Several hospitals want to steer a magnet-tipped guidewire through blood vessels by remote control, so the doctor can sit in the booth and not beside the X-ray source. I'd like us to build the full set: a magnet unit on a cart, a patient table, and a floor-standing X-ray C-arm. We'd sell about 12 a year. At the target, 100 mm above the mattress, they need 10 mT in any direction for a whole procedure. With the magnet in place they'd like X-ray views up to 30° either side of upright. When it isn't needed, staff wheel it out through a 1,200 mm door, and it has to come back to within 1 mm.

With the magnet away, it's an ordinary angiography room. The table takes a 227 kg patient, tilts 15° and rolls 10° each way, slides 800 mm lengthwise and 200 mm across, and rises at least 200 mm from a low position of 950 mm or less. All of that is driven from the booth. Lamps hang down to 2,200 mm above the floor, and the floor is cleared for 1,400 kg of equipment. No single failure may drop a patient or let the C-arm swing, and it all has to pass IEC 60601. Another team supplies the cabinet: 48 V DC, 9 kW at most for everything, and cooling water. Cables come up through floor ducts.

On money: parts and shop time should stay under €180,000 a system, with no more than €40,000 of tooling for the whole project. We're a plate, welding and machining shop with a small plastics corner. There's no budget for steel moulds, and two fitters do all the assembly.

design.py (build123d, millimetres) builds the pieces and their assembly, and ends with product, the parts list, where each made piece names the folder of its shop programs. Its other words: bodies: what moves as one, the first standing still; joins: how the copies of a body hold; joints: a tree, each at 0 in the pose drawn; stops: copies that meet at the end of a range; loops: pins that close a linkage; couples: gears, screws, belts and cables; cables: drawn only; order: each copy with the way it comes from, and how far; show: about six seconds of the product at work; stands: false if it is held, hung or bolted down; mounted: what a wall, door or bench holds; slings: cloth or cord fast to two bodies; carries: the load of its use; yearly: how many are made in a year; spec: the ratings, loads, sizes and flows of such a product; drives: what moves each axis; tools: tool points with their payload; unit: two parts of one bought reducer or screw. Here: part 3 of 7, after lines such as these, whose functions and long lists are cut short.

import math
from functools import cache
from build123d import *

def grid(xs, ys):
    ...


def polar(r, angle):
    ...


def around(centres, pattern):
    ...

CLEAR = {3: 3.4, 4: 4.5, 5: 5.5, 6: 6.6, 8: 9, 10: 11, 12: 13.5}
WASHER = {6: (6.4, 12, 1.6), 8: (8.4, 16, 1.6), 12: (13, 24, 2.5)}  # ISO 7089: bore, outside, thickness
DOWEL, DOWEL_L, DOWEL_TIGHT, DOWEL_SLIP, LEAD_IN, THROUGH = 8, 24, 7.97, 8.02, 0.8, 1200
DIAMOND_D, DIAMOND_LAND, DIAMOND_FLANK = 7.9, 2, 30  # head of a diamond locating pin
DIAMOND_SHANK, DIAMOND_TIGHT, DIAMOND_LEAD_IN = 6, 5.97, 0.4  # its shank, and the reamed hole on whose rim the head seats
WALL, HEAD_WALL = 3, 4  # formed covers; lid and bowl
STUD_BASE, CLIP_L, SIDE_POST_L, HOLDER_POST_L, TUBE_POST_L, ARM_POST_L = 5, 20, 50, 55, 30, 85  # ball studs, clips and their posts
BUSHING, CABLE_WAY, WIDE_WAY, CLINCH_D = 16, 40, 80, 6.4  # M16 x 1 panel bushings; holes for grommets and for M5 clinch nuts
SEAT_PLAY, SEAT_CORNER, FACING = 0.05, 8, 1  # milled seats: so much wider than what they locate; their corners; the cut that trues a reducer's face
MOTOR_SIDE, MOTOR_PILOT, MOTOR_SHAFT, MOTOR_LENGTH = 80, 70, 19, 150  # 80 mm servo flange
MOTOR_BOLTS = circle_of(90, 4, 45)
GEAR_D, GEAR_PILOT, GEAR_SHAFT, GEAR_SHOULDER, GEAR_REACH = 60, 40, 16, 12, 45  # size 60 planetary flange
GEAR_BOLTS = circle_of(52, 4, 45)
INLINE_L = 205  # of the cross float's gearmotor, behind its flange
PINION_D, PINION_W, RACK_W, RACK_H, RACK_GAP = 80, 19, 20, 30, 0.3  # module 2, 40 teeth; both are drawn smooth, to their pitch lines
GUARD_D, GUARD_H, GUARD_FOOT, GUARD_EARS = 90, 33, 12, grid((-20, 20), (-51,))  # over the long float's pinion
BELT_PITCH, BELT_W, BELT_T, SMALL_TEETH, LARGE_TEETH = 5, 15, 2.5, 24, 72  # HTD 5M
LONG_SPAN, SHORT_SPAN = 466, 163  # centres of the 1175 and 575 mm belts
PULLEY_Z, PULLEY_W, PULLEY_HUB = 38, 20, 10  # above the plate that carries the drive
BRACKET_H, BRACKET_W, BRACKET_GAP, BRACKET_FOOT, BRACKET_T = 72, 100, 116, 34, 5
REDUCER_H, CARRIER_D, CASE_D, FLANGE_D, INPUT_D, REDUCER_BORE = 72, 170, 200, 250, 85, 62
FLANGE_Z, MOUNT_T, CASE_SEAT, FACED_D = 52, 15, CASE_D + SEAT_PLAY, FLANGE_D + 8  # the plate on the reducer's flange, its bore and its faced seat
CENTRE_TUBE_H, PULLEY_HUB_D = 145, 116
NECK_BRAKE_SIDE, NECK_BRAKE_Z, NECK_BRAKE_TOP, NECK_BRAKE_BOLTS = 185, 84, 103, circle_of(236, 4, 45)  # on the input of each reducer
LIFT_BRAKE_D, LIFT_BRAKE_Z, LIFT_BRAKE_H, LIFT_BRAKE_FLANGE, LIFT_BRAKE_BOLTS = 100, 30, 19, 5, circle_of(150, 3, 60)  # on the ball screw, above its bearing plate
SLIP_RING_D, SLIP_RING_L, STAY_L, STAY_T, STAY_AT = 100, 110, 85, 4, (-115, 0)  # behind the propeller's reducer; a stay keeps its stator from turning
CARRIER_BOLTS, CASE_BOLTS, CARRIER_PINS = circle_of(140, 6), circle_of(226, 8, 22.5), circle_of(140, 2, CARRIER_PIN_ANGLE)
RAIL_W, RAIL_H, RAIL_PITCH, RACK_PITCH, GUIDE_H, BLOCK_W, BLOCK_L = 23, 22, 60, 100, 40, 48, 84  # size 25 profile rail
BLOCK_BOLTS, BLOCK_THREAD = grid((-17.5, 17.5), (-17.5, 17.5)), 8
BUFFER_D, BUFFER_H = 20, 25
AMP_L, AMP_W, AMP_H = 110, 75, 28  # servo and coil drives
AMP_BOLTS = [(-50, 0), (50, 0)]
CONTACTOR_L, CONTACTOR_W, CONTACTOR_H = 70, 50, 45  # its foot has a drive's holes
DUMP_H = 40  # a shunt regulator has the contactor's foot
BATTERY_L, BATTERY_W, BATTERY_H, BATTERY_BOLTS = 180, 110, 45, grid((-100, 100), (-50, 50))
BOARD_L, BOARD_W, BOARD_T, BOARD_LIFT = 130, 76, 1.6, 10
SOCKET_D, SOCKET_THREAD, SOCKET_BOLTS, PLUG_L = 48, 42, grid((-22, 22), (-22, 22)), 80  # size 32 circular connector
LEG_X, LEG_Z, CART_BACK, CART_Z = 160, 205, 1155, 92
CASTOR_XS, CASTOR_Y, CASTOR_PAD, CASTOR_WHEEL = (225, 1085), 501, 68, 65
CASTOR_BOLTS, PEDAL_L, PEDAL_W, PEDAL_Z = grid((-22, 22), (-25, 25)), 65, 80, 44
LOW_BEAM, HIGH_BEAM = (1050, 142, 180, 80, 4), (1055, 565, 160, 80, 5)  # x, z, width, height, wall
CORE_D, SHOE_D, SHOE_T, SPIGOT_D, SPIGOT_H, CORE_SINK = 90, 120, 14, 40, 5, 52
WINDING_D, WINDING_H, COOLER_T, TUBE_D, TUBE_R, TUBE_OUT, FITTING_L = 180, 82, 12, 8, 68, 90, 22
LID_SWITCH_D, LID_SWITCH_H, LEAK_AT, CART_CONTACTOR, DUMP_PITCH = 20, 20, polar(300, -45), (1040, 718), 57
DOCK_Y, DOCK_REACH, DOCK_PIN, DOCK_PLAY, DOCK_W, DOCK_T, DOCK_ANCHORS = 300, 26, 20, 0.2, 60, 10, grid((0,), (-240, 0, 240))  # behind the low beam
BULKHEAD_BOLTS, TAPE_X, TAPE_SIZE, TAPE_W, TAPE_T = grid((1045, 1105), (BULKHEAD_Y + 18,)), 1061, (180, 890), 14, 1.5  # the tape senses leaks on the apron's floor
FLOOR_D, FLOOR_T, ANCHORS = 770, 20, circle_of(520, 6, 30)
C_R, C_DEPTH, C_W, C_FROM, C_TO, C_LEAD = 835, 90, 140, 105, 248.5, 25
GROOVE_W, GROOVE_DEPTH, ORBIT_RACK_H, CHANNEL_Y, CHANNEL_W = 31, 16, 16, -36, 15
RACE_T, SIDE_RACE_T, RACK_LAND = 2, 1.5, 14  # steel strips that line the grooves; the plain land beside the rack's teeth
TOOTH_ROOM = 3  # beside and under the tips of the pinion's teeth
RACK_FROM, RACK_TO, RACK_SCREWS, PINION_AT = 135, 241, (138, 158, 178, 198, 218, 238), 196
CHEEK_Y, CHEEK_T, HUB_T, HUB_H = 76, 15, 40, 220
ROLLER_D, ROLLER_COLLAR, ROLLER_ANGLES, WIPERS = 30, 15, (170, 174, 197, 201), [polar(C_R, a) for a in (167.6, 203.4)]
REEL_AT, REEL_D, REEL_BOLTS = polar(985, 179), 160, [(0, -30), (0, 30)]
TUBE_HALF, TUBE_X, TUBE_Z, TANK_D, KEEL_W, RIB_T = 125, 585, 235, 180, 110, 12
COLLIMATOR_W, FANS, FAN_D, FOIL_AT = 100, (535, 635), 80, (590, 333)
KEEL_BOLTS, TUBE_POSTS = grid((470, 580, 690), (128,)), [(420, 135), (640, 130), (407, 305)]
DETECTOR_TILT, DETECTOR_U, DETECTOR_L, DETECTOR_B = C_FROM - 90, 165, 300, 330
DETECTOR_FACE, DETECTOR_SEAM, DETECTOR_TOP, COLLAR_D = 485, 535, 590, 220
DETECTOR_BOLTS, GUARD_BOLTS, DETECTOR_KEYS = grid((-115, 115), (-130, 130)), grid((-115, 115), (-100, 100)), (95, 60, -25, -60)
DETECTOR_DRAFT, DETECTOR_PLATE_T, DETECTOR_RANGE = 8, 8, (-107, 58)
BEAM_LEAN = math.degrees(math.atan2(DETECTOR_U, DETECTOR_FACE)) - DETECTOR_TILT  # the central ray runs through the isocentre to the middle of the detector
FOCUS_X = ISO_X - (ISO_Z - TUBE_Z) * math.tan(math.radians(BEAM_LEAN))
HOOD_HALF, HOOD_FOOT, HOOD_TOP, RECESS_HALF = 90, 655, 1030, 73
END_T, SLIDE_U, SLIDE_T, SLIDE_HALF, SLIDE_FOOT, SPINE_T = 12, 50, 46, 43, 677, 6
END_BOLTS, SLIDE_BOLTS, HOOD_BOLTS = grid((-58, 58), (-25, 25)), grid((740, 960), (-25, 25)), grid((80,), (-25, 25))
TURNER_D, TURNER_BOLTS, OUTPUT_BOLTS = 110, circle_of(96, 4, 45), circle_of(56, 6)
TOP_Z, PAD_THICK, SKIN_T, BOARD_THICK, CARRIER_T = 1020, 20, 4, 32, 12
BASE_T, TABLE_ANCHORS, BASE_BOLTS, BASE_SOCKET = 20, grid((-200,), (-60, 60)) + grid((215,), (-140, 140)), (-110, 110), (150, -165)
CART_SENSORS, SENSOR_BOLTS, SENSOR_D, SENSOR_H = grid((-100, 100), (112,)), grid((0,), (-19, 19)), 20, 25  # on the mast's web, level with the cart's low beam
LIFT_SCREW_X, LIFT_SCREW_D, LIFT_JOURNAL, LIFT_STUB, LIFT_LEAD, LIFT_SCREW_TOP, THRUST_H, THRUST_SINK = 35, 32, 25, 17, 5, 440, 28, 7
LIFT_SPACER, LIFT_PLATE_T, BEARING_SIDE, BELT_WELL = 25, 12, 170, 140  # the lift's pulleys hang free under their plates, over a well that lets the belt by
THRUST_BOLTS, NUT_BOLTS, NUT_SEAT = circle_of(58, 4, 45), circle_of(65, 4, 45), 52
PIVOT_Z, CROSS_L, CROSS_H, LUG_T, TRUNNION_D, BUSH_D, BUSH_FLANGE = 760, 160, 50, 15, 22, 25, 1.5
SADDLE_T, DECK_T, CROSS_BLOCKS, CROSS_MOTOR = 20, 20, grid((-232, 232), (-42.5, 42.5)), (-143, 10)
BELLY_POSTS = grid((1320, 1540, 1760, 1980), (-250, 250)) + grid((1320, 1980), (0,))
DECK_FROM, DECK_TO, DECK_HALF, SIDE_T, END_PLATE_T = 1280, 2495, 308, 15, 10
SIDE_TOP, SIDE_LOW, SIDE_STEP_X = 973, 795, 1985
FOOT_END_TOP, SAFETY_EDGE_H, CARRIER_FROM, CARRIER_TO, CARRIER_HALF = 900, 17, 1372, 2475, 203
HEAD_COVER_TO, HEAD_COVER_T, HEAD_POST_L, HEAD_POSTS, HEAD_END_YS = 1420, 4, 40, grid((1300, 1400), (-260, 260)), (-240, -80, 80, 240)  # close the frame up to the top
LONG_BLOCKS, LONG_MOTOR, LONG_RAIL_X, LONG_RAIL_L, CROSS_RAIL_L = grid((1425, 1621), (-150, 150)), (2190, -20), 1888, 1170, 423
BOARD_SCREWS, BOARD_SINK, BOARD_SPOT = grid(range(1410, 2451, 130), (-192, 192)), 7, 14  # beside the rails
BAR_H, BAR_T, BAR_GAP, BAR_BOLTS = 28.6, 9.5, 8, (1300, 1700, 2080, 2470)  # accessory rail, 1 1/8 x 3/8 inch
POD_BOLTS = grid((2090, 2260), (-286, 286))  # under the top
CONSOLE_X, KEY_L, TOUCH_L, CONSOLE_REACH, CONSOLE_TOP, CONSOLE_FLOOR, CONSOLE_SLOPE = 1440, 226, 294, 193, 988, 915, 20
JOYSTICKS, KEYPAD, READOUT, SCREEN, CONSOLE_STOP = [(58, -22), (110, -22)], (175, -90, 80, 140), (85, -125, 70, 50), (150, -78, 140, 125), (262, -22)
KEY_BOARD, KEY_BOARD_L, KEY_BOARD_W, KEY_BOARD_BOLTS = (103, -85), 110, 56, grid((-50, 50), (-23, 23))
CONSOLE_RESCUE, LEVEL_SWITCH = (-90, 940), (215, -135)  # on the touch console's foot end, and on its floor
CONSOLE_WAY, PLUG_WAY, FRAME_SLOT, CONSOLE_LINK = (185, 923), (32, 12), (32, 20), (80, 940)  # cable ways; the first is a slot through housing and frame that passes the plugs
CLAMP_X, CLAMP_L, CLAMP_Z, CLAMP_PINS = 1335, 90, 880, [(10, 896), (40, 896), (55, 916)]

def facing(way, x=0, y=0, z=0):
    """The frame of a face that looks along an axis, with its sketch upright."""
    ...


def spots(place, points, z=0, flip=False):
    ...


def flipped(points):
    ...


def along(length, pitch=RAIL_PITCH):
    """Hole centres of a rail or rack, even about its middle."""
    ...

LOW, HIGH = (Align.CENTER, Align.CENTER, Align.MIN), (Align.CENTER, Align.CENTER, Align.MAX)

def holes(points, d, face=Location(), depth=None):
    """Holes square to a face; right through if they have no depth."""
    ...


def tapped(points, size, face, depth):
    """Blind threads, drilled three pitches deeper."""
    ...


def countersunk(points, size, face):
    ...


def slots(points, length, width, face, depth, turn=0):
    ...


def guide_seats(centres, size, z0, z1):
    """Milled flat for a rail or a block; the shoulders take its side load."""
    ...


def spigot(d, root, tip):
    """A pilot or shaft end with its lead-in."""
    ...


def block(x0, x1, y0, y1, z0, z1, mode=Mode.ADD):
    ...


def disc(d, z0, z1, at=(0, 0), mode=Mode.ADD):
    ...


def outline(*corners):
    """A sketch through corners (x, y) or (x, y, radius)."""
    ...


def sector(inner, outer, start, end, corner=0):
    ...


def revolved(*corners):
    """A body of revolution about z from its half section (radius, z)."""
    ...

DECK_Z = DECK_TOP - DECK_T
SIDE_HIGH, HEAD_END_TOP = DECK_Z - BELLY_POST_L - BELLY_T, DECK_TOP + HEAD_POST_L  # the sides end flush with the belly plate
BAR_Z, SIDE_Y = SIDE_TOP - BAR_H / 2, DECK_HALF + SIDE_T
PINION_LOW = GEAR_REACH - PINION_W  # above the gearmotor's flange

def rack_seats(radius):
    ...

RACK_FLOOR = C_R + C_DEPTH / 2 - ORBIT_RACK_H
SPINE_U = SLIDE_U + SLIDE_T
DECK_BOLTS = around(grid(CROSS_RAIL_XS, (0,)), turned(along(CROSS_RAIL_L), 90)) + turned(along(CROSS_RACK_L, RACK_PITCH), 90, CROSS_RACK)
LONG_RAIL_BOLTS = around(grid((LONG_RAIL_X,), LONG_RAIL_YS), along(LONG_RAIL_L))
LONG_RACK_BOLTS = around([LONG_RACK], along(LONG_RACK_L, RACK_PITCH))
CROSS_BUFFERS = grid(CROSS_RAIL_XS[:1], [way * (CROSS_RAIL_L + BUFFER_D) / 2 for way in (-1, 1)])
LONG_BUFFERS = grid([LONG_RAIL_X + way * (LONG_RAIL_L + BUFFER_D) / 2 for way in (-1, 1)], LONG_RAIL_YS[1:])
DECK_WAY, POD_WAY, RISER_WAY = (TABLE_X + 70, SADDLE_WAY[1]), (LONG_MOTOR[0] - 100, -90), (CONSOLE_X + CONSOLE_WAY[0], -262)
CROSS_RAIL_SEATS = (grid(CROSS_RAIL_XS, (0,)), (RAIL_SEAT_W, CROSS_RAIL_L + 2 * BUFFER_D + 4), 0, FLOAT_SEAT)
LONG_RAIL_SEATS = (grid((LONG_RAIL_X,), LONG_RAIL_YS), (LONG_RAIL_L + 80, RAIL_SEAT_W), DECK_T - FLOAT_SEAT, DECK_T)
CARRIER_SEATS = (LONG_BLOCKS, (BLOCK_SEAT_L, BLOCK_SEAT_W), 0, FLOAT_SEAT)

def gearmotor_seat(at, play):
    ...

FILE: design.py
def make_deck():
    with BuildPart() as deck:
        block(DECK_FROM, DECK_TO, -DECK_HALF, DECK_HALF, 0, DECK_T)
        guide_seats(*CROSS_RAIL_SEATS)
        guide_seats(*LONG_RAIL_SEATS)
        holes(DECK_BOLTS, CLEAR[6])
        holes(LONG_RAIL_BOLTS + LONG_BUFFERS + CROSS_BUFFERS, 6)
        holes(POD_BOLTS, CLEAR[5])
        holes(BELLY_POSTS + HEAD_POSTS, 5)
        tapped(grid(HEAD_END_YS, (DECK_T / 2,)), 6, facing("-x", DECK_FROM), 17)
        gearmotor_seat(LONG_MOTOR, 0.4)
        holes(around([LONG_MOTOR], GUARD_EARS), 4)
        holes([DECK_WAY, POD_WAY, RISER_WAY], CABLE_WAY)
    return deck.part


def make_head_end():
    """Screwed on, once the rails' seats are milled and the blocks are on their rails."""
    with BuildPart() as plate:
        block(0.5 - DECK_HALF, DECK_HALF - 0.5, SIDE_HIGH, HEAD_END_TOP, 0, END_PLATE_T)
        countersunk(grid(HEAD_END_YS, (DECK_Z + DECK_T / 2,)), 6, facing("+z", z=END_PLATE_T))
    return plate.part


def make_head_cover():
    """Lies close under the top, and closes the frame beside its narrow part when it is drawn back."""
    front, outer, inner = DECK_FROM - END_PLATE_T, DECK_HALF - 0.5, CARRIER_HALF + 2
    half = [(front, outer, 0), (HEAD_COVER_TO, outer, 3), (HEAD_COVER_TO, inner, 3), (DECK_FROM + 8, inner, 5)]
    with BuildPart() as cover:
        extrude(outline(*half, *[(x, -y, r) for x, y, r in half[::-1]]), HEAD_COVER_T)
        countersunk(HEAD_POSTS, 5, facing("+z", z=HEAD_COVER_T))
    return cover.part


def make_foot_end():
    with BuildPart() as plate:
        block(-DECK_HALF, DECK_HALF, SIDE_LOW, FOOT_END_TOP, 0, END_PLATE_T)
    return plate.part


def make_top_carrier():
    with BuildPart() as carrier:
        extrude(outline(*[(x, y, 15) for x, y in ((CARRIER_FROM, -CARRIER_HALF), (CARRIER_TO, -CARRIER_HALF), (CARRIER_TO, CARRIER_HALF), (CARRIER_FROM, CARRIER_HALF))]), CARRIER_T)
        guide_seats(*CARRIER_SEATS)
        countersunk(around(LONG_BLOCKS, BLOCK_BOLTS) + LONG_RACK_BOLTS, 6, facing("+z", z=CARRIER_T))
        holes(BOARD_SCREWS, 6)
        extrude(outline(*[(x, y, 10) for x, y in around([LONG_MOTOR], [(-60, -70), (60, -70), (60, 39), (-60, 39)])]), CARRIER_T, mode=Mode.SUBTRACT)  # reaches the pinion
    return carrier.part


# ======== Tableside controls. Their y is 0 on the frame's side, and they slide onto the accessory rail.
CONSOLE_KNEE, CONSOLE_PLATE_T = 30, 4
CONSOLE_FACE = Pos(0, -CONSOLE_KNEE, CONSOLE_TOP) * Rot(CONSOLE_SLOPE, 0, 0)
JAW_Y = -BAR_GAP - BAR_T / 2


def rail_jaw(top, low):
    """From top to bottom: the side of a section that hooks round the rail and passes its spacers."""
    back, front, upper, lower = 0.4 - BAR_GAP, -BAR_GAP - BAR_T - 0.4, BAR_Z + BAR_H / 2, BAR_Z - BAR_H / 2 - 0.8
    return [(-1, top), (-1, BAR_Z + 8), (back, BAR_Z + 8), (back, upper), (front, upper), (front, lower), (back, lower), (back, BAR_Z - 8), (-1, BAR_Z - 8), (-1, low)]


def console_bosses(length):
    return grid((9, length - 9), (-36, 24 - CONSOLE_REACH))


def console_housing(length):
    nose = CONSOLE_TOP - (CONSOLE_REACH - CONSOLE_KNEE) * math.tan(math.radians(CONSOLE_SLOPE))
    extrude(Plane.YZ * outline(*rail_jaw(CONSOLE_TOP, CONSOLE_FLOOR), (-CONSOLE_REACH, CONSOLE_FLOOR, 2), (-CONSOLE_REACH, nose, 4), (-CONSOLE_KNEE, CONSOLE_TOP, 8)), length)
    room = outline((-26, CONSOLE_FLOOR), (WALL - CONSOLE_REACH, CONSOLE_FLOOR), (WALL - CONSOLE_REACH, nose - 3.2), (-CONSOLE_KNEE, CONSOLE_TOP - 4.3), (-26, CONSOLE_TOP - 4.3))
    extrude(Plane.YZ.offset(WALL) * room, length - 2 * WALL, mode=Mode.SUBTRACT)
    for x, y in console_bosses(length):
        block(x - 6, x + 6, y - 5, y + 5, CONSOLE_FLOOR + CONSOLE_PLATE_T, CONSOLE_TOP + (y + CONSOLE_KNEE) * math.tan(math.radians(CONSOLE_SLOPE)) - 2.2)
    holes([(x, -y) for x, y in console_bosses(length)], 2.3, facing("-z", z=CONSOLE_FLOOR + CONSOLE_PLATE_T), 10)
    holes([(length / 2, -JAW_Y)], 7, facing("-z", z=CONSOLE_FLOOR), BAR_Z - CONSOLE_FLOOR)


def recess(x, y, width, height):
    """Takes a bonded keypad or display, with a slot for its tail."""
    with Locations(CONSOLE_FACE * Pos(x, y)):
        Box(width + 0.6, height + 0.6, 1, align=HIGH, mode=Mode.SUBTRACT)
        Box(24, 10, 6, align=HIGH, mode=Mode.SUBTRACT)


def make_key_housing():
    with BuildPart() as housing:
        console_housing(KEY_L)
        holes(JOYSTICKS, BUSHING + 0.5, CONSOLE_FACE, 6)
        recess(*KEYPAD)
        recess(*READOUT)
        holes(flipped([CONSOLE_LINK]), 16, facing("+x", KEY_L), WALL)
        slots(flipped([CONSOLE_WAY]), *PLUG_WAY, facing("+y"), 27)
    return housing.part


def make_touch_housing():
    with BuildPart() as housing:
        console_housing(TOUCH_L)
        holes([CONSOLE_STOP], BUSHING + 0.5, CONSOLE_FACE, 6)
        recess(*SCREEN)
        holes([CONSOLE_LINK], 16, facing("-x"), WALL)
        holes([CONSOLE_RESCUE], BUSHING + 0.5, facing("+x", TOUCH_L), WALL)
    return housing.part


def console_plate(length):
    block(WALL + 0.6, length - WALL - 0.6, WALL + 0.6 - CONSOLE_REACH, -26.6, 0, CONSOLE_PLATE_T)
    holes(console_bosses(length), CLEAR[3])


def make_key_plate():
    with BuildPart() as plate:
        console_plate(KEY_L)
        holes(around([KEY_BOARD], KEY_BOARD_BOLTS), 3)
    return plate.part


def make_touch_plate():
    with BuildPart() as plate:
        console_plate(TOUCH_L)
    return plate.part


def make_console_board():
    with BuildPart() as board:
        Box(KEY_BOARD_L, KEY_BOARD_W, BOARD_T, align=LOW)
        holes(KEY_BOARD_BOLTS, 3.2)
    return board.part


def clamp_section():
    return [*rail_jaw(CONSOLE_TOP - 3, CLAMP_Z), (-34, CLAMP_Z), (-44, CLAMP_Z + 10), (-44, CONSOLE_TOP - 13), (-34, CONSOLE_TOP - 3)]


def make_rail_clamp():
    """A socket for the post of the wire feeder."""
    with BuildPart() as clamp:
        extrude(Plane.YZ * outline(*clamp_section()), CLAMP_L)
        holes([(CLAMP_L / 2, -31)], 16.25, facing("+z", z=CONSOLE_TOP - 3), 70)
        holes([(CLAMP_L - 18, BAR_Z)], 8, facing("-y", y=-44), 44 + JAW_Y)
        holes(CLAMP_PINS, 6, facing("-y", y=-44), 5)  # for the feeder's locating pins
    return clamp.part


# ======== Bought parts, to their catalogue sizes
CAP_HEAD = {3: 5.5, 4: 7, 5: 8.5, 6: 10, 8: 13, 10: 16, 12: 18}
HEX_KEY = {3: 2.5, 4: 3, 5: 4, 6: 5, 8: 6, 10: 8, 12: 10}
STANDOFF = {3: (5.5, 4), 5: (8, 7), 6: (10, 9), 10: (17, 11)}  # across flats, length of the stud


def hexagon(across, z0, z1, mode=Mode.ADD):
    with BuildSketch(Plane.XY.offset(z0)) as sketch:
        RegularPolygon(across / 2, 6, major_radius=False)
    extrude(sketch.sketch, z1 - z0, mode=mode)


@cache
def make_screw(name):
    """A standard screw by its name, such as ISO4762 M6x20."""
    kind, size = name.split()
    d, length = (float(v) for v in size.lstrip("M").split("x"))
    with BuildPart() as screw:
        if kind == "TAPPING":
            add(revolved((0, -length), (0.3, -length), (d / 2, 0.8 * d - length), (d / 2, 0), (0.95 * d, 0), (0.95 * d, 0.48 * d), (0.62 * d, 0.83 * d), (0, 0.83 * d)))
            return screw.part
        shank = [(0, -length), (d / 2 - 0.4, -length), (d / 2, 0.4 - length)]
        head, top, key = {
            "ISO4762": ([(d / 2, 0), (CAP_HEAD[d] / 2, 0), (CAP_HEAD[d] / 2, 0.9 * d), (CAP_HEAD[d] / 2 - 0.1 * d, d)], d, HEX_KEY[d]),
            "ISO7380": ([(d / 2, 0), (0.95 * d, 0), (0.86 * d, 0.22 * d), (0.42 * d, 0.55 * d)], 0.55 * d, 0.6 * d),
            "ISO10642": ([(d / 2, -0.62 * d), (1.12 * d, 0)], 0, 0.62 * d),
            "ISO4026": ([(d / 2, 0)], 0, d / 2)}[kind]
        add(revolved(*shank, *head, (0, top)))
        hexagon(key, top - 0.45 * d, top, Mode.SUBTRACT)
    return screw.part


def make_washer(size):
    bore, outside, thickness = WASHER[size]
    with BuildPart() as washer:
        disc(outside, 0, thickness)
        holes([(0, 0)], bore)
    return washer.part


def make_anchor():  # it goes on into the concrete, and is drawn only down to the floor
    with BuildPart() as anchor:
        disc(12, -FLOOR_T, 15)
        hexagon(18, 0, 11)
    return anchor.part


def make_dock_anchor():  # drawn only down to the floor
    with BuildPart() as anchor:
        add(revolved((0, -DOCK_T), (4, -DOCK_T), (4, -5), (9, 0), (0, 0)))
        hexagon(5, -3.5, 0, Mode.SUBTRACT)
    return anchor.part


def make_insert():
    return revolved((3, -12), (3.5, -12), (3.5, 0), (3, 0))


def make_dowel():
    with BuildPart() as dowel:
        disc(DOWEL, 0, DOWEL_L)
        chamfer(dowel.edges().filter_by(GeomType.CIRCLE), 0.8)
    return dowel.part


def make_diamond_pin():
    """Its shank is pressed in up to the head, with x toward the round dowel. The head's two lands then clock the reducer, and its relieved flanks leave the distance between the pins free."""
    slope = math.tan(math.radians(DIAMOND_FLANK))
    waist = (DIAMOND_LAND + slope * math.sqrt(DIAMOND_D**2 - DIAMOND_LAND**2)) / 2
    with BuildPart() as pin:
        spigot(DIAMOND_D, 0, DOWEL_L / 2)
        extrude(outline((waist, 0), (0, waist / slope), (-waist, 0), (0, -waist / slope)), DOWEL_L / 2, mode=Mode.INTERSECT)
        spigot(DIAMOND_SHANK, 0, -DOWEL_L / 2)
    return pin.part


def make_standoff(size, length):
    flats, stud = STANDOFF[size]
    with BuildPart() as standoff:
        hexagon(flats, 0, length)
        disc(size, -stud, 0)
        holes([(0, 0)], size, facing("+z", z=length), min(length - 2, 20))
    return standoff.part


def make_clip(length=CLIP_L):
    """Its slit socket springs over a ball stud."""
    with BuildPart() as post:
        hexagon(11, 0, length - 14)
        disc(11, length - 14, length)
        disc(6, -10, 0)
        add(revolved((0, length - 12), (4.2, length - 12), (4.2, length - 6), (3.65, length - 5.3), (3.65, length - 3), (4.4, length), (0, length)), mode=Mode.SUBTRACT)
        block(-0.5, 0.5, -6, 6, length - 12, length, Mode.SUBTRACT)
    return post.part


def make_ball_stud():
    """Bonded to the inside of a cover; z = 0 is the glued face."""
    with BuildPart() as stud:
        add(revolved((0, 0), (15, 0), (15, -1.5), (6, -STUD_BASE), (2.5, -STUD_BASE), (2.5, -STUD_BASE - 3.9), (4, -STUD_BASE - 6.2), (4, -STUD_BASE - 8), (2, -STUD_BASE - 11), (0, -STUD_BASE - 11)))
    return stud.part


def make_buffer():
    with BuildPart() as buffer:
        disc(BUFFER_D, 0, BUFFER_H)
        disc(6, -9, 0)
    return buffer.part


def make_clinch_nut():
    """z = 0 bears on the sheet, which its knurled shank is pressed into."""
    return revolved((2.5, -2.2), (CLINCH_D / 2 + 0.02, -2.2), (CLINCH_D / 2 + 0.02, 0), (4.5, 0), (4.5, 4), (2.5, 4))


def make_grommet(d, plate=15):
    """Snaps into a plate whose face is z = 0."""
    r, barb = d / 2 - 0.2, -plate - 0.2
    with BuildPart() as grommet:
        add(revolved((r - 1.5, 2, 1.5), (r + 3.5, 2), (r + 3.5, 0), (r, 0), (r, barb), (r + 0.7, barb), (r - 0.3, -plate - 3), (r - 1.5, -plate - 3)))
        with PolarLocations(r, 6), Locations((0, 0, 4 - plate)):
            Box(8, 2, 18, mode=Mode.SUBTRACT)
    return grommet.part


def make_rubber_grommet(d, plate):
    """Its lips grip a plate whose face is z = 0."""
    r = d / 2
    return revolved((r - 2.5, 2, 1), (r + 2, 2), (r + 2, 0), (r, 0), (r, -plate), (r + 1, -plate), (r - 0.5, -plate - 3), (r - 2.5, -plate - 3))


def make_ferrule():
    """The crimped end of a hose, on the last 14 mm of a barb that ends at z = 0."""
    return revolved((TUBE_D / 2, -14), (6.5, -14), (6.5, 0), (TUBE_D / 2, 0))


def make_tube_fitting():
    """On a copper tube that ends at z = 0: nut and olive grip it over a support sleeve, and the hose is crimped on the barbed tail."""
    with BuildPart() as fitting:
        hexagon(14, -14, -2)
        disc(12, -2, 1)
        hexagon(12, 1, 6)
        disc(13, 6, FITTING_L)
        holes([(0, 0)], 5)
        disc(TUBE_D, -14, 0, mode=Mode.SUBTRACT)
        add(revolved((2.5, -12), (TUBE_D / 2 - 1.02, -12), (TUBE_D / 2 - 1.02, 0), (2.5, 0)))
    return fitting.part


def make_sealing_plug():
    with BuildPart() as plug:
        spigot(12, 0, -11)
        disc(17, 0, 3)
        hexagon(6, -4, 3, Mode.SUBTRACT)
    return plug.part


def make_stop_button():
    return revolved((0, -28), (7, -28), (7, -12), (BUSHING / 2, -12), (BUSHING / 2, 0), (10, 0), (10, 4), (6, 4), (6, 8), (12, 8), (12, 14, 3), (0, 14))


def make_joystick():
    return revolved((0, -24), (7, -24), (7, -12), (BUSHING / 2, -12), (BUSHING / 2, 0), (14, 0), (12, 4), (4, 12), (4, 22), (11, 28, 3), (11, 42, 6), (0, 42))


def make_rescue_switch():
    with BuildPart() as switch:
        add(revolved((0, -28), (7, -28), (7, -12), (BUSHING / 2, -12), (BUSHING / 2, 0), (10, 0), (10, 6, 1), (0, 6)))
        block(-2.5, 2.5, -9, 9, 6, 18)
    return switch.part


def make_water_coupling():
    with BuildPart() as coupling:
        add(revolved((3, -30), (4, -30), (4, -12), (BUSHING / 2, -12), (BUSHING / 2, 0), (9, 0), (9, 26), (3, 26)))
        hexagon(22, 0, 6)
        holes([(0, 0)], 6)
    return coupling.part


def make_hose_barb():
    with BuildPart() as barb:
        disc(TUBE_D, -8, 22)
        hexagon(11, 0, 6)
        holes([(0, 0)], 5.5)
    return barb.part


def make_socket():
    with BuildPart() as socket:
        with BuildSketch():
            RectangleRounded(56, 56, 5)
        extrude(amount=4)
        disc(SOCKET_D, -18, 0)
        disc(SOCKET_THREAD, -18, -4, mode=Mode.SUBTRACT)
        disc(34, 4, 22)
        holes(SOCKET_BOLTS, CLEAR[4])
    return socket.part


def make_plug():
    """As it is screwed into a socket."""
    return revolved((0, -7), (SOCKET_THREAD / 2, -7), (SOCKET_THREAD / 2, -18), (28, -18), (28, -40, 2), (20, -40), (20, 12 - PLUG_L), (13, -PLUG_L), (0, -PLUG_L))


def make_contactor():
    with BuildPart() as contactor:
        Box(AMP_L, CONTACTOR_W, 4, align=LOW)
        Box(CONTACTOR_L, CONTACTOR_W, CONTACTOR_H, align=LOW)
        holes(AMP_BOLTS, CLEAR[4])
    return contactor.part


def make_shunt_regulator():
    with BuildPart() as regulator:
        Box(AMP_L, CONTACTOR_W, 4, align=LOW)
        Box(AMP_L - 22, CONTACTOR_W, DUMP_H, align=LOW)
        with Locations((0, 0, DUMP_H)), GridLocations(1, 8, 1, 5):
            Box(AMP_L, 4, 10, align=HIGH, mode=Mode.SUBTRACT)  # fins
        holes(AMP_BOLTS, CLEAR[4])
    return regulator.part


def make_battery():
    with BuildPart() as battery:
        Box(BATTERY_L + 36, BATTERY_W, 4, align=LOW)
        Box(BATTERY_L, BATTERY_W, BATTERY_H, align=LOW)
        holes(BATTERY_BOLTS, CLEAR[4])
    return battery.part


def make_cart_sensor():
    with BuildPart() as sensor:
        Box(SENSOR_D + 4, 50, 4, align=LOW)
        disc(SENSOR_D, 4, SENSOR_H)
        holes(SENSOR_BOLTS, CLEAR[4])
    return sensor.part


def make_leak_tape():
    """Laid in a loop, under both edges of the high beam."""
    with BuildPart() as tape:
        with BuildSketch():
            RectangleRounded(*TAPE_SIZE, 2 * TAPE_W)
            RectangleRounded(*[size - 2 * TAPE_W for size in TAPE_SIZE], TAPE_W, mode=Mode.SUBTRACT)
        extrude(amount=TAPE_T)
    return tape.part


def make_lid_switch():
    with BuildPart() as switch:
        disc(LID_SWITCH_D, 6, LID_SWITCH_H)
        hexagon(17, 0, 6)
        disc(6, -9, 0)
        holes([(0, 0)], 6, facing("+z", z=LID_SWITCH_H), 12)
    return switch.part


def make_pad_sensor(length, width, height):
    """A sensor that is stuck on by its back."""
    with BuildPart() as sensor:
        Box(length, width, height, align=LOW)
    return sensor.part


def make_guard_sensor():
    """Lies in the guard, all round the detector."""
    with BuildPart() as sensor:
        with BuildSketch():
            RectangleRounded(DETECTOR_L - 20, DETECTOR_B - 20, 10)
            RectangleRounded(DETECTOR_L - 36, DETECTOR_B - 36, 12, mode=Mode.SUBTRACT)
        extrude(amount=12)
    return sensor.part


DOCK_BARREL = facing("+y", z=DOCK_REACH)  # from the middle of its pad, upward


def dock_pin(play=0):
    tip, r = 2 - LOW_BEAM[1], DOCK_PIN / 2 + play
    return DOCK_BARREL * revolved((0, tip), (r - 3, tip), (r, tip + 4), (r, -60 - play), (13 + play, -60 - play), (13 + play, -50 + play), (r, -50 + play), (r, 60), (0, 60))


def make_dock_bolt():
    """One tread drives the bolt down, and the next lets it spring up."""
    with BuildPart() as case:
        Box(CASTOR_PAD, CASTOR_PAD, 4, align=LOW)
        Box(20, CASTOR_PAD, DOCK_REACH, align=LOW)
        add(DOCK_BARREL * revolved((0, -100), (16, -100), (16, CASTOR_PAD / 2), (0, CASTOR_PAD / 2)))
        add(dock_pin(0.04), mode=Mode.SUBTRACT)
        holes(CASTOR_BOLTS, CLEAR[6], facing("+z", z=4), 4)
    return case.part


def make_dock_pin():
    with BuildPart() as pin:
        add(dock_pin())
        block(-30, 30, 60, 66, DOCK_REACH - 15, DOCK_REACH + 45)  # pedal
    return pin.part


AMP_IN, AMP_OUT = (-22, 0, AMP_H + 6), (22, 0, AMP_H + 6)  # its keyed plugs


def make_amplifier():
    with BuildPart() as drive:
        Box(AMP_L, AMP_W, 4, align=LOW)
        Box(AMP_L - 22, AMP_W, AMP_H, align=LOW)
        for x, y, z in (AMP_IN, AMP_OUT):
            block(x - 10, x + 10, y - 24, y + 24, AMP_H, z)
        holes(AMP_BOLTS, CLEAR[4])
    return drive.part


WINDING_PLUG = (WINDING_D / 2 + 14, 0, WINDING_H / 2)


def make_winding():
    with BuildPart() as winding:
        disc(WINDING_D, 0, WINDING_H)
        chamfer(winding.edges().filter_by(GeomType.CIRCLE), 3)
        x, y, z = WINDING_PLUG
        block(x - 20, x, y - 18, y + 18, z - 12, z + 12)
        holes([(0, 0)], CORE_D + 0.4)
    return winding.part


CASTOR_TRAIL = 22


def make_castor_fork():
    axle = CASTOR_WHEEL / 2
    with BuildPart() as fork:
        block(-CASTOR_PAD / 2, CASTOR_PAD / 2, -CASTOR_PAD / 2, CASTOR_PAD / 2, CART_Z - 4, CART_Z)
        disc(50, CART_Z - 22, CART_Z - 4)
        extrude(Plane.XZ * outline((-20, CART_Z - 22), (20, CART_Z - 22), (CASTOR_TRAIL + 14, axle - 11, 8), (CASTOR_TRAIL - 12, axle - 11, 8)), 16, both=True)
        block(-30, 60, -13, 13, 0, CART_Z - 24, Mode.SUBTRACT)
        with Locations(facing("-y", CASTOR_TRAIL, 0, axle)):
            Cylinder(6, 32)
        lever = [(15, CART_Z - 22), (56, CART_Z - 22), (72, PEDAL_Z), (76, PEDAL_Z)]  # of the brake: its loop stands clear of the side cover when it points outward
        extrude(Plane.XZ * outline(*lever, *[(x + 2, z + 4) for x, z in lever[::-1]]), 12, both=True)
        with BuildSketch(Plane.XY.offset(PEDAL_Z)), Locations((70 + PEDAL_L / 2, 0)):
            RectangleRounded(PEDAL_L, PEDAL_W, 12)
            RectangleRounded(PEDAL_L - 20, PEDAL_W - 20, 4, mode=Mode.SUBTRACT)
        extrude(amount=6)
        holes(CASTOR_BOLTS, CLEAR[6])
    return fork.part


def make_castor_wheel():
    return revolved((6.05, -12), (CASTOR_WHEEL / 2, -12, 4), (CASTOR_WHEEL / 2, 12, 4), (6.05, 12))


def key(d, width, z0, z1, play=0, mode=Mode.ADD):
    """A parallel key on the -x side of a shaft, or its keyway."""
    block(-d / 2 - 0.4 * width - play, 2 - d / 2, -width / 2 - play / 4, width / 2 + play / 4, z0, z1, mode)


MOTOR_PLUG = (0, MOTOR_SIDE / 2 + 12, MOTOR_LENGTH - 35)
PULLEY_TOP = PULLEY_Z + PULLEY_W - BRACKET_H  # from the motor's flange


def make_motor():
    """Stator housing with brake and encoder; the shaft leaves toward -z."""
    with BuildPart() as motor:
        with BuildSketch():
            RectangleRounded(MOTOR_SIDE, MOTOR_SIDE, 6)
        extrude(amount=10)
        spigot(MOTOR_PILOT, 0, -3)
        disc(MOTOR_SIDE - 2, 10, MOTOR_LENGTH - 22)
        disc(MOTOR_SIDE - 12, MOTOR_LENGTH - 22, MOTOR_LENGTH)
        x, y, z = MOTOR_PLUG
        block(x - 14, x + 14, y - 20, y, z - 12, z + 12)
        add(motor_rotor(0.04), mode=Mode.SUBTRACT)
        holes(MOTOR_BOLTS, CLEAR[5])
    return motor.part


def motor_rotor(play=0):
    return revolved((0, PULLEY_TOP), (12.5 + play, PULLEY_TOP), (12.5 + play, 15 - play), (22 + 10 * play, 15 - play), (22 + 10 * play, 90 + play), (8 + play, 90 + play), (8 + play, 135 + play), (0, 135 + play))


def make_motor_shaft():
    with BuildPart() as shaft:
        add(motor_rotor())
        spigot(MOTOR_SHAFT, PULLEY_TOP, PULLEY_TOP - 16)
        key(MOTOR_SHAFT, 6, PULLEY_TOP - 16, PULLEY_TOP)
        holes([(0, 0)], 6, facing("-z", z=PULLEY_TOP - 16), 15)
    return shaft.part


def tip_radius(teeth):
    return teeth * BELT_PITCH / (2 * math.pi) - 0.57


def pulley(teeth):
    """The toothed rim with its two flanges, from z = 0."""
    r, flange = tip_radius(teeth), (PULLEY_W - BELT_W - 2) / 2
    with BuildSketch(Plane.XY.offset(flange)) as rim:
        Circle(r)
        with PolarLocations(r - 0.6, teeth):
            Circle(1.5, mode=Mode.SUBTRACT)
    extrude(rim.sketch, PULLEY_W - 2 * flange)
    disc(2 * r + 7, 0, flange)
    disc(2 * r + 7, PULLEY_W - flange, PULLEY_W)


def make_motor_pulley():
    with BuildPart() as small:
        pulley(SMALL_TEETH)
        disc(MOTOR_SHAFT + 0.02, 3, PULLEY_W, mode=Mode.SUBTRACT)
        key(MOTOR_SHAFT, 6, 3, PULLEY_W, 0.1, Mode.SUBTRACT)
        holes([(0, 0)], CLEAR[6])
    return small.part


def make_reducer_pulley():
    with BuildPart() as large:
        pulley(LARGE_TEETH)
        disc(PULLEY_HUB_D, PULLEY_W, PULLEY_W + PULLEY_HUB)
        holes([(0, 0)], INPUT_D + 0.02)
        key(INPUT_D, 10, 0, PULLEY_W + PULLEY_HUB, 0.1, Mode.SUBTRACT)
        holes([(0, PULLEY_W + PULLEY_HUB / 2)], 6, facing("-x", -PULLEY_HUB_D / 2), 14)
    return large.part


def make_screw_pulley():
    """Its hub reaches up to the bearing's inner ring."""
    top = PULLEY_W - PULLEY_TOP
    with BuildPart() as large:
        pulley(LARGE_TEETH)
        disc(34, PULLEY_W, top)
        holes([(0, 0)], LIFT_STUB + 0.02)
        key(LIFT_STUB, 5, 0, top, 0.1, Mode.SUBTRACT)
    return large.part


def belt(span):
    with BuildPart() as loop:
        with BuildSketch():
            for more, mode in ((BELT_T, Mode.ADD), (0, Mode.SUBTRACT)):
                big, small = tip_radius(LARGE_TEETH) + more, tip_radius(SMALL_TEETH) + more
                angle = math.degrees(math.acos((big - small) / span))
                (x0, y0), (x1, y1) = polar(big, angle), polar(small, angle)
                with BuildLine():
                    ThreePointArc((x0, y0), (-big, 0), (x0, -y0))
                    Line((x0, -y0), (span + x1, -y1))
                    ThreePointArc((span + x1, -y1), (span + small, 0), (span + x1, y1))
                    Line((span + x1, y1), (x0, y0))
                make_face(mode=mode)
        extrude(amount=BELT_W)
    return loop.part


def make_long_belt():
    return belt(LONG_SPAN)


def make_short_belt():
    return belt(SHORT_SPAN)

def make_reducer_case():
    r, p, face = CARRIER_D / 2, 0.04, FLANGE_Z + FACING
    with BuildPart() as case:
        add(revolved((r + p, 6), (CASE_D / 2, 6), (CASE_D / 2, face - 20), (FLANGE_D / 2, face - 20), (FLANGE_D / 2, face), (CASE_D / 2, face),
                     (CASE_D / 2, 67), (CASE_D / 2 - 1, 68), (r + p, 68), (r + p, 50 + p), (r + 6 + p, 50 + p), (r + 6 + p, 24 - p), (r + p, 24 - p)))
        holes(CASE_BOLTS, 10)
    return case.part


def make_reducer_carrier():
    """Its centre tube keeps the cables off the fast input shaft."""
    r, p, bore = CARRIER_D / 2, 0.04, REDUCER_BORE / 2
    with BuildPart() as carrier:
        add(revolved((bore, 0), (r, 0), (r, 24), (r + 6, 24), (r + 6, 50), (r, 50), (r, REDUCER_H), (45, REDUCER_H), (45, 50 + p), (51, 50 + p), (51, 24 - p), (45, 24 - p),
                     (45, 8), (bore + 3, 8), (bore + 3, CENTRE_TUBE_H), (bore, CENTRE_TUBE_H)))
        holes(CARRIER_BOLTS, CLEAR[10])
        holes([(x, -y) for x, y in CARRIER_PINS], DOWEL_SLIP, facing("-z"), 14)
    return carrier.part


INPUT_SEAT, INPUT_JOURNAL = FLANGE_Z + MOUNT_T + PULLEY_Z, 89.92


def make_reducer_input():
    top, bore, r = INPUT_SEAT + PULLEY_W + PULLEY_HUB, REDUCER_BORE / 2 + 5, INPUT_JOURNAL / 2
    with BuildPart() as shaft:
        add(revolved((bore, 12), (r, 12), (r, 24), (50.5, 24), (50.5, 50), (r, 50), (r, INPUT_SEAT), (INPUT_D / 2, INPUT_SEAT), (INPUT_D / 2, top - 1), (INPUT_D / 2 - 1, top), (bore, top)))
        key(INPUT_JOURNAL, 10, NECK_BRAKE_Z, NECK_BRAKE_TOP)
        key(INPUT_D, 10, INPUT_SEAT, top - 1)
    return shaft.part


def brake_disc(hub, rim, z0, z1, play=0):
    """A hub with the friction disc round its middle."""
    r, out, low, high = hub / 2 + play, rim / 2 + play, (z0 + z1) / 2 - 3 - play, (z0 + z1) / 2 + 3 + play
    return revolved((0, z0), (r, z0), (r, low), (out, low), (out, high), (r, high), (r, z1), (0, z1))


NECK_DISC = (110, 165, NECK_BRAKE_Z, NECK_BRAKE_TOP)
LIFT_DISC = (38, 84, THRUST_H, LIFT_BRAKE_Z + LIFT_BRAKE_H)


def make_neck_brake():
    """Stands on four feet over the reducer's screws."""
    with BuildPart() as stator:
        with BuildSketch(Plane.XY.offset(NECK_BRAKE_Z)):
            RectangleRounded(NECK_BRAKE_SIDE, NECK_BRAKE_SIDE, 9)
        extrude(amount=NECK_BRAKE_TOP - NECK_BRAKE_Z)
        for at in NECK_BRAKE_BOLTS:
            disc(17, FLANGE_Z + MOUNT_T, NECK_BRAKE_Z, at)
        add(brake_disc(*NECK_DISC, 0.3), mode=Mode.SUBTRACT)
        holes(NECK_BRAKE_BOLTS, CLEAR[6])
    return stator.part


def make_lift_brake():
    with BuildPart() as stator:
        disc(LIFT_BRAKE_D, LIFT_BRAKE_Z, LIFT_BRAKE_Z + LIFT_BRAKE_H)
        disc(LIFT_BRAKE_D + 70, LIFT_BRAKE_Z, LIFT_BRAKE_Z + LIFT_BRAKE_FLANGE)
        add(brake_disc(*LIFT_DISC, 0.3), mode=Mode.SUBTRACT)
        holes(LIFT_BRAKE_BOLTS, CLEAR[6])
    return stator.part


def make_brake_disc(size, shaft, key_width):
    with BuildPart() as rotor:
        add(brake_disc(*size))
        holes([(0, 0)], shaft + 0.02)
        key(shaft, key_width, *size[2:], 0.1, Mode.SUBTRACT)
    return rotor.part


SLIP_RING_Z = FLANGE_Z + MOUNT_T + STAY_L


def slip_ring_rotor(play=0):
    """Screws into the centre tube, and is locked there."""
    r, z, top = REDUCER_BORE / 2, CENTRE_TUBE_H, SLIP_RING_Z + SLIP_RING_L - 10 + play
    return revolved((0, z - 12), (r, z - 12), (r, z), (r + 4, z), (r + 4, z + 5), (25 + play, z + 5), (25 + play, z + 20 - play), (35 + play, z + 20 - play), (35 + play, top), (0, top))


def make_slip_ring():
    with BuildPart() as stator:
        disc(SLIP_RING_D, SLIP_RING_Z, SLIP_RING_Z + SLIP_RING_L)
        block(STAY_AT[0] - 10, 0, -12, 12, SLIP_RING_Z, SLIP_RING_Z + STAY_T)
        add(slip_ring_rotor(0.04), mode=Mode.SUBTRACT)
        holes([STAY_AT], CLEAR[6])
    return stator.part


GEAR_PLUG = (150, 0, -134)


def gear_rotor(play=0):
    return revolved((0, -50 - play), (22 + play, -50 - play), (22 + play, -20 + play), (10 + play, -20 + play), (10 + play, GEAR_SHOULDER), (0, GEAR_SHOULDER))


def make_gearmotor():
    """Planetary stage, bevel stage and servo motor; the shaft leaves toward +z and the motor points along +x."""
    with BuildPart() as gear:
        disc(GEAR_D, -63, 0)
        spigot(GEAR_PILOT, 0, 3)
        block(-31, 31, -31, 31, -125, -63)
        with BuildSketch(Plane.YZ.offset(31)), Locations((0, -94)):
            RectangleRounded(60, 60, 10)
        extrude(amount=135)
        x, y, z = GEAR_PLUG
        block(x - 12, x + 12, y - 12, y + 12, z, z + 12)
        add(gear_rotor(0.04), mode=Mode.SUBTRACT)
        holes(GEAR_BOLTS, 5, depth=12)
    return gear.part


INLINE_PLUG = (42, 0, 20 - INLINE_L)


def make_inline_gearmotor():
    """Planetary stage and servo motor in line; the shaft leaves toward +z."""
    with BuildPart() as gear:
        disc(GEAR_D, -63, 0)
        spigot(GEAR_PILOT, 0, 3)
        with BuildSketch(Plane.XY.offset(-INLINE_L)):
            RectangleRounded(GEAR_D, GEAR_D, 10)
        extrude(amount=INLINE_L - 63)
        x, y, z = INLINE_PLUG
        block(x - 12, x, y - 12, y + 12, z - 12, z + 12)
        add(gear_rotor(0.04), mode=Mode.SUBTRACT)
        holes(GEAR_BOLTS, 5, depth=12)
    return gear.part


def make_gearmotor_shaft():
    with BuildPart() as shaft:
        add(gear_rotor())
        spigot(GEAR_SHAFT, GEAR_SHOULDER, GEAR_REACH - 5)
        key(GEAR_SHAFT, 5, GEAR_SHOULDER + 1, GEAR_REACH - 6)
        holes([(0, 0)], 5, facing("+z", z=GEAR_REACH - 5), 15)
    return shaft.part


def make_pinion():
    with BuildPart() as pinion:
        disc(PINION_D, PINION_LOW, GEAR_REACH)
        disc(32, GEAR_SHOULDER, PINION_LOW)
        disc(GEAR_SHAFT + 0.02, GEAR_SHOULDER, GEAR_REACH - 4, mode=Mode.SUBTRACT)
        key(GEAR_SHAFT, 5, GEAR_SHOULDER, GEAR_REACH - 4, 0.1, Mode.SUBTRACT)
        holes([(0, 0)], CLEAR[5])
    return pinion.part


def make_orbit_rack():
    """Its screws go through a plain land beside the teeth, which lies below the pinion's tips."""
    with BuildPart() as rack:
        for height, width in ((ORBIT_RACK_H, RACK_W), (ORBIT_RACK_H - TOOTH_ROOM, RACK_W + RACK_LAND)):
            extrude(Pos(0, 0, -RACK_W / 2) * sector(RACK_FLOOR, RACK_FLOOR + height, RACK_FROM, RACK_TO), width)
        for seat in rack_seats(RACK_FLOOR + ORBIT_RACK_H + 1):
            holes([(0, 0)], CLEAR[5], seat, ORBIT_RACK_H + 2)
            holes([(0, 0)], 10, seat, ORBIT_RACK_H - 5)
    return rack.part


def make_race(inner):
    """A straight strip, as it lies sprung against a flank of a groove."""
    with BuildPart() as race:
        extrude(sector(inner, inner + RACE_T, C_FROM, C_TO - 0.05), GROOVE_DEPTH)
    return race.part


def make_rack(length):
    with BuildPart() as rack:
        Box(length, RACK_W, RACK_H, align=LOW)
        holes(along(length, RACK_PITCH), 6, facing("-z"), 14)
    return rack.part


ROLLER_THROW, ROLLER_SHIM, ROLLER_SHOULDER = 1, 0.5, 22
ROLLER_SET = math.degrees(math.acos(((GROOVE_W - ROLLER_D) / 2 - 0.01) / ROLLER_THROW))  # the collars stand about half way to their full throw


def make_roller():
    """z = 0 bears on its shim. The eccentric collar sets it against one flank of the groove; the small end roller takes the side load."""
    gap = CHEEK_Y - C_W / 2 - ROLLER_SHIM
    reach, neck, r, shoulder = gap + GROOVE_DEPTH - 0.04, gap + 0.3, ROLLER_D / 2, ROLLER_SHOULDER / 2
    with BuildPart() as roller:
        disc(ROLLER_COLLAR - 0.02, 1 - CHEEK_T, 0)
        with Locations((ROLLER_THROW, 0)):
            add(revolved((0, -CHEEK_T - 10), (6, -CHEEK_T - 10), (6, 0), (shoulder, 0), (shoulder, neck), (r, neck, 0.5), (r, reach - 1.5, 0.5), (5, reach - 1.5), (4, reach), (0, reach)))
    return roller.part


def make_roller_shim():
    """Chosen by thickness, from 0.1 to 1 in steps of 0.05, to centre the C and leave it 0.05 to 0.1 of side play where its grooves are shallowest."""
    with BuildPart() as shim:
        disc(ROLLER_SHOULDER, 0, ROLLER_SHIM)
        holes([(0, 0)], ROLLER_COLLAR + 0.1)
    return shim.part


def make_wiper():
    """Plugs the groove, so that no finger follows it to the rollers."""
    with BuildPart() as wiper:
        disc(GROOVE_W - 3, 0, 20)
        disc(6, -12, 0)
    return wiper.part


def make_nut(size, across, height):
    with BuildPart() as nut:
        hexagon(across, 0, height)
        holes([(0, 0)], size)
    return nut.part


def rail_section(play=0):
    w, h = RAIL_W / 2 + play, RAIL_H + play
    half = [(w, 0), (w, 7), (w - 3, 10), (w - 3, 13), (w, 16), (w, h)]
    return Plane.YZ * outline(*half, *flipped(half[::-1]))


def make_rail(length):
    with BuildPart() as rail:
        extrude(rail_section(), length / 2, both=True)
        holes(along(length), CLEAR[6])
        holes(along(length), 11, facing("+z", z=RAIL_H), 9)
    return rail.part


def make_cross_rail():
    with BuildPart() as rail:
        extrude(rail_section(), CROSS_RAIL_L / 2, both=True)
        holes(along(CROSS_RAIL_L), 6, facing("-z"), 13)
    return rail.part


def make_guide_block():
    """As it sits on a rail whose foot is z = 0."""
    with BuildPart() as guide:
        block(-29, 29, -BLOCK_W / 2, BLOCK_W / 2, 5.5, GUIDE_H)
        block(-BLOCK_L / 2, BLOCK_L / 2, 1 - BLOCK_W / 2, BLOCK_W / 2 - 1, 5.5, GUIDE_H - 1.5)  # ball returns and wipers
        extrude(rail_section(0.03), BLOCK_L, both=True, mode=Mode.SUBTRACT)
        holes(BLOCK_BOLTS, 6, facing("+z", z=GUIDE_H), BLOCK_THREAD)
    return guide.part


REEL_H = CHEEK_Y + CHANNEL_Y + 16


def make_reel():
    with BuildPart() as reel:
        add(revolved((0, 0), (45, 0), (45, 20), (REEL_D / 2, 20, 4), (REEL_D / 2, REEL_H, 4), (0, REEL_H)))
        holes(REEL_BOLTS, 6, facing("-z"), 12)
    return reel.part


def make_xray_tube():
    """Tank with the rotating-anode tube and its generator, a keel to bolt it by, an oil cooler with two fans, and the collimator.
    The detector leans, so the collimator's blades follow its lift, and the picture is corrected for the slant."""
    with BuildPart() as tube:
        with Locations(facing("+x", 0, 0, TUBE_Z)):
            Cylinder(TANK_D / 2, 310)
        fillet(tube.edges().filter_by(GeomType.CIRCLE), 15)
        block(-135, 120, -KEEL_W / 2, KEEL_W / 2, 112, TUBE_Z - 60)
        with Locations(Pos(FOCUS_X - TUBE_X, 0, TUBE_Z) * Rot(0, BEAM_LEAN, 0)):
            block(-COLLIMATOR_W / 2, COLLIMATOR_W / 2, -COLLIMATOR_W / 2, COLLIMATOR_W / 2, 60, 128)
            disc(70, 128, 132)
        cooler = facing("+y", -TUBE_X, TUBE_HALF - WALL - 1, TUBE_Z)
        with Locations(*spots(cooler, flipped(grid(FANS, (0,))))):
            Box(FANS[1] - FANS[0], FAN_D + 4, 50, align=HIGH)
            Cylinder(FAN_D / 2 - 2, 20, align=HIGH, mode=Mode.SUBTRACT)
            Cylinder(16, 20, align=HIGH)
        holes([(x - TUBE_X, z) for x, z in KEEL_BOLTS], 8, facing("-y", y=-KEEL_W / 2), 18)
        holes([(TUBE_X - x, z) for x, z in KEEL_BOLTS], 8, facing("+y", y=KEEL_W / 2), 18)
    return tube.part


SLIDE_TOP, SLIDE_PLUG = HOOD_TOP - WALL, (SLIDE_U + 24, 830, -64)


def make_slide():
    """Closed profile with its ball screw, belt box and side-mounted motor."""
    with BuildPart() as slide:
        block(SLIDE_U, SPINE_U, SLIDE_FOOT, SLIDE_TOP, -SLIDE_HALF, SLIDE_HALF)
        block(SLIDE_U + 3, SPINE_U - 8, SLIDE_FOOT + 30, SLIDE_TOP - 15, -38, 38, Mode.SUBTRACT)
        for way in (-1, 1):
            block(SLIDE_U, SLIDE_U + 3, SLIDE_FOOT + 30, SLIDE_TOP - 15, way * 29, way * 35, Mode.SUBTRACT)
        with Locations(facing("+y", SLIDE_U + 20, SLIDE_FOOT)):
            Cylinder(6, SLIDE_TOP - SLIDE_FOOT, align=LOW)
        u, w, z = SLIDE_PLUG
        block(u - 20, SPINE_U, SLIDE_FOOT, SLIDE_FOOT + 28, z - 20, -SLIDE_HALF)
        block(u - 20, u + 20, SLIDE_FOOT + 28, w, z - 20, z + 20)
        holes(SLIDE_BOLTS, 5, facing("+x", SPINE_U), 7.5)
        holes(flipped(HOOD_BOLTS), 5, facing("+y", y=SLIDE_TOP), 11)
    return slide.part


def make_slide_carriage():
    face, low, high = C_LEAD + END_T, C_R - 70, C_R + 70
    with BuildPart() as carriage:
        block(face, SLIDE_U - 1, low, high, -40, 40)
        for way in (-1, 1):
            block(SLIDE_U - 1, SLIDE_U + 4, low, high, way * 30, way * 34)
        block(SLIDE_U + 3.04, SPINE_U - 8.04, low, high, -37.96, 37.96)
        holes([(0, 0)], 12.2, facing("+y", SLIDE_U + 20))
        holes(END_BOLTS, 6, facing("-x", face, C_R), 10)
    return carriage.part


OUTPUT_Z = DETECTOR_TOP - WALL


def turner_rotor(play=0):
    return revolved((12, OUTPUT_Z), (38 + play, OUTPUT_Z), (38 + play, 610 - play), (44 + play, 610 - play), (44 + play, 622 + play), (38 + play, 622 + play), (38 + play, 636 + play), (0, 636 + play), (0, 610), (12, 610))


def make_turner():
    with BuildPart() as case:
        disc(TURNER_D, OUTPUT_Z + 13, HOOD_FOOT)
        disc(26, OUTPUT_Z, 620, mode=Mode.SUBTRACT)
        add(turner_rotor(0.04), mode=Mode.SUBTRACT)
        holes(TURNER_BOLTS, 5, facing("+z", z=HOOD_FOOT), 12)
    return case.part


def make_turner_output():
    with BuildPart() as output:
        add(turner_rotor())
        holes(OUTPUT_BOLTS, 5, facing("-z", z=OUTPUT_Z), 11)
    return output.part


PANEL_TOP = OUTPUT_Z - DETECTOR_PLATE_T


def make_flat_detector():
    face = facing("-z", z=DETECTOR_FACE + WALL)
    with BuildPart() as panel:
        with BuildSketch(Plane.XY.offset(DETECTOR_FACE + WALL)):
            RectangleRounded(DETECTOR_L - 38, DETECTOR_B - 38, 12)
        extrude(amount=PANEL_TOP - DETECTOR_FACE - WALL)
        holes(DETECTOR_BOLTS, CLEAR[5])
        holes(DETECTOR_BOLTS, 10, face, PANEL_TOP - DETECTOR_FACE - WALL - 18)
        holes(GUARD_BOLTS, 5, face, 10)
    return panel.part


def make_detector_key():
    return revolved((0, 0), (8, 0), (8, 1.2, 0.8), (0, 1.2))


def make_thrust_outer():
    with BuildPart() as ring:
        add(revolved((20, 0), (37.5, 0), (37.5, THRUST_H), (20, THRUST_H), (20, 20), (23, 20), (23, 8), (20, 8)))
        holes(THRUST_BOLTS, CLEAR[6])
        holes(THRUST_BOLTS, 11, facing("+z", z=THRUST_H), THRUST_SINK)
    return ring.part


def make_thrust_inner():
    r = LIFT_JOURNAL / 2
    return revolved((r, 0), (19.5, 0), (19.5, 8.02), (22.98, 8.02), (22.98, 19.98), (19.5, 19.98), (19.5, THRUST_H), (r, THRUST_H))


LIFT_Z, LIFT_PULLEY_Z, LOCK_NUT_H = BASE_T + LIFT_SPACER + LIFT_PLATE_T, PULLEY_TOP - PULLEY_W, 5  # the top of the lift's plates, and the pulleys from there


def make_lock_nut():
    with BuildPart() as nut:
        disc(28, 0, LOCK_NUT_H)
        holes([(0, 0)], LIFT_STUB)
        with PolarLocations(14, 4):
            Box(4, 4, 20, mode=Mode.SUBTRACT)
    return nut.part


def make_ball_screw():
    """z = 0 is the underside of its bearing."""
    shoulder = LIFT_BRAKE_Z + LIFT_BRAKE_H
    with BuildPart() as screw:
        spigot(LIFT_STUB, 1, LIFT_PULLEY_Z - LOCK_NUT_H - 2)
        disc(LIFT_JOURNAL, 1, shoulder)
        disc(LIFT_SCREW_D, shoulder, LIFT_SCREW_TOP - LIFT_Z)
        key(LIFT_STUB, 5, LIFT_PULLEY_Z + 3, -3)
        key(LIFT_JOURNAL, 8, THRUST_H + 2, shoulder)
    return screw.part


def make_ball_nut():
    """z = 0 is the flange's face that carries the load."""
    with BuildPart() as nut:
        add(revolved((LIFT_SCREW_D / 2 + 0.04, -12), (40, -12), (40, 0), (25, 0), (25, 54), (24, 55), (LIFT_SCREW_D / 2 + 0.04, 55)))
        holes(NUT_BOLTS, 8)
    return nut.part


def make_bush():
    r, tight = TRUNNION_D / 2 + 0.01, BUSH_D / 2 + 0.025
    return revolved((r, -25), (tight - 0.5, -25), (tight, -24), (tight, 0), (17, 0), (17, BUSH_FLANGE), (r + 0.5, BUSH_FLANGE), (r, BUSH_FLANGE - 0.5))


def make_shim_ring():
    """Chosen by thickness, to leave 0.1 of end play."""
    return revolved((TRUNNION_D / 2 + 0.1, 0), (16, 0), (16, 0.4), (TRUNNION_D / 2 + 0.1, 0.4))
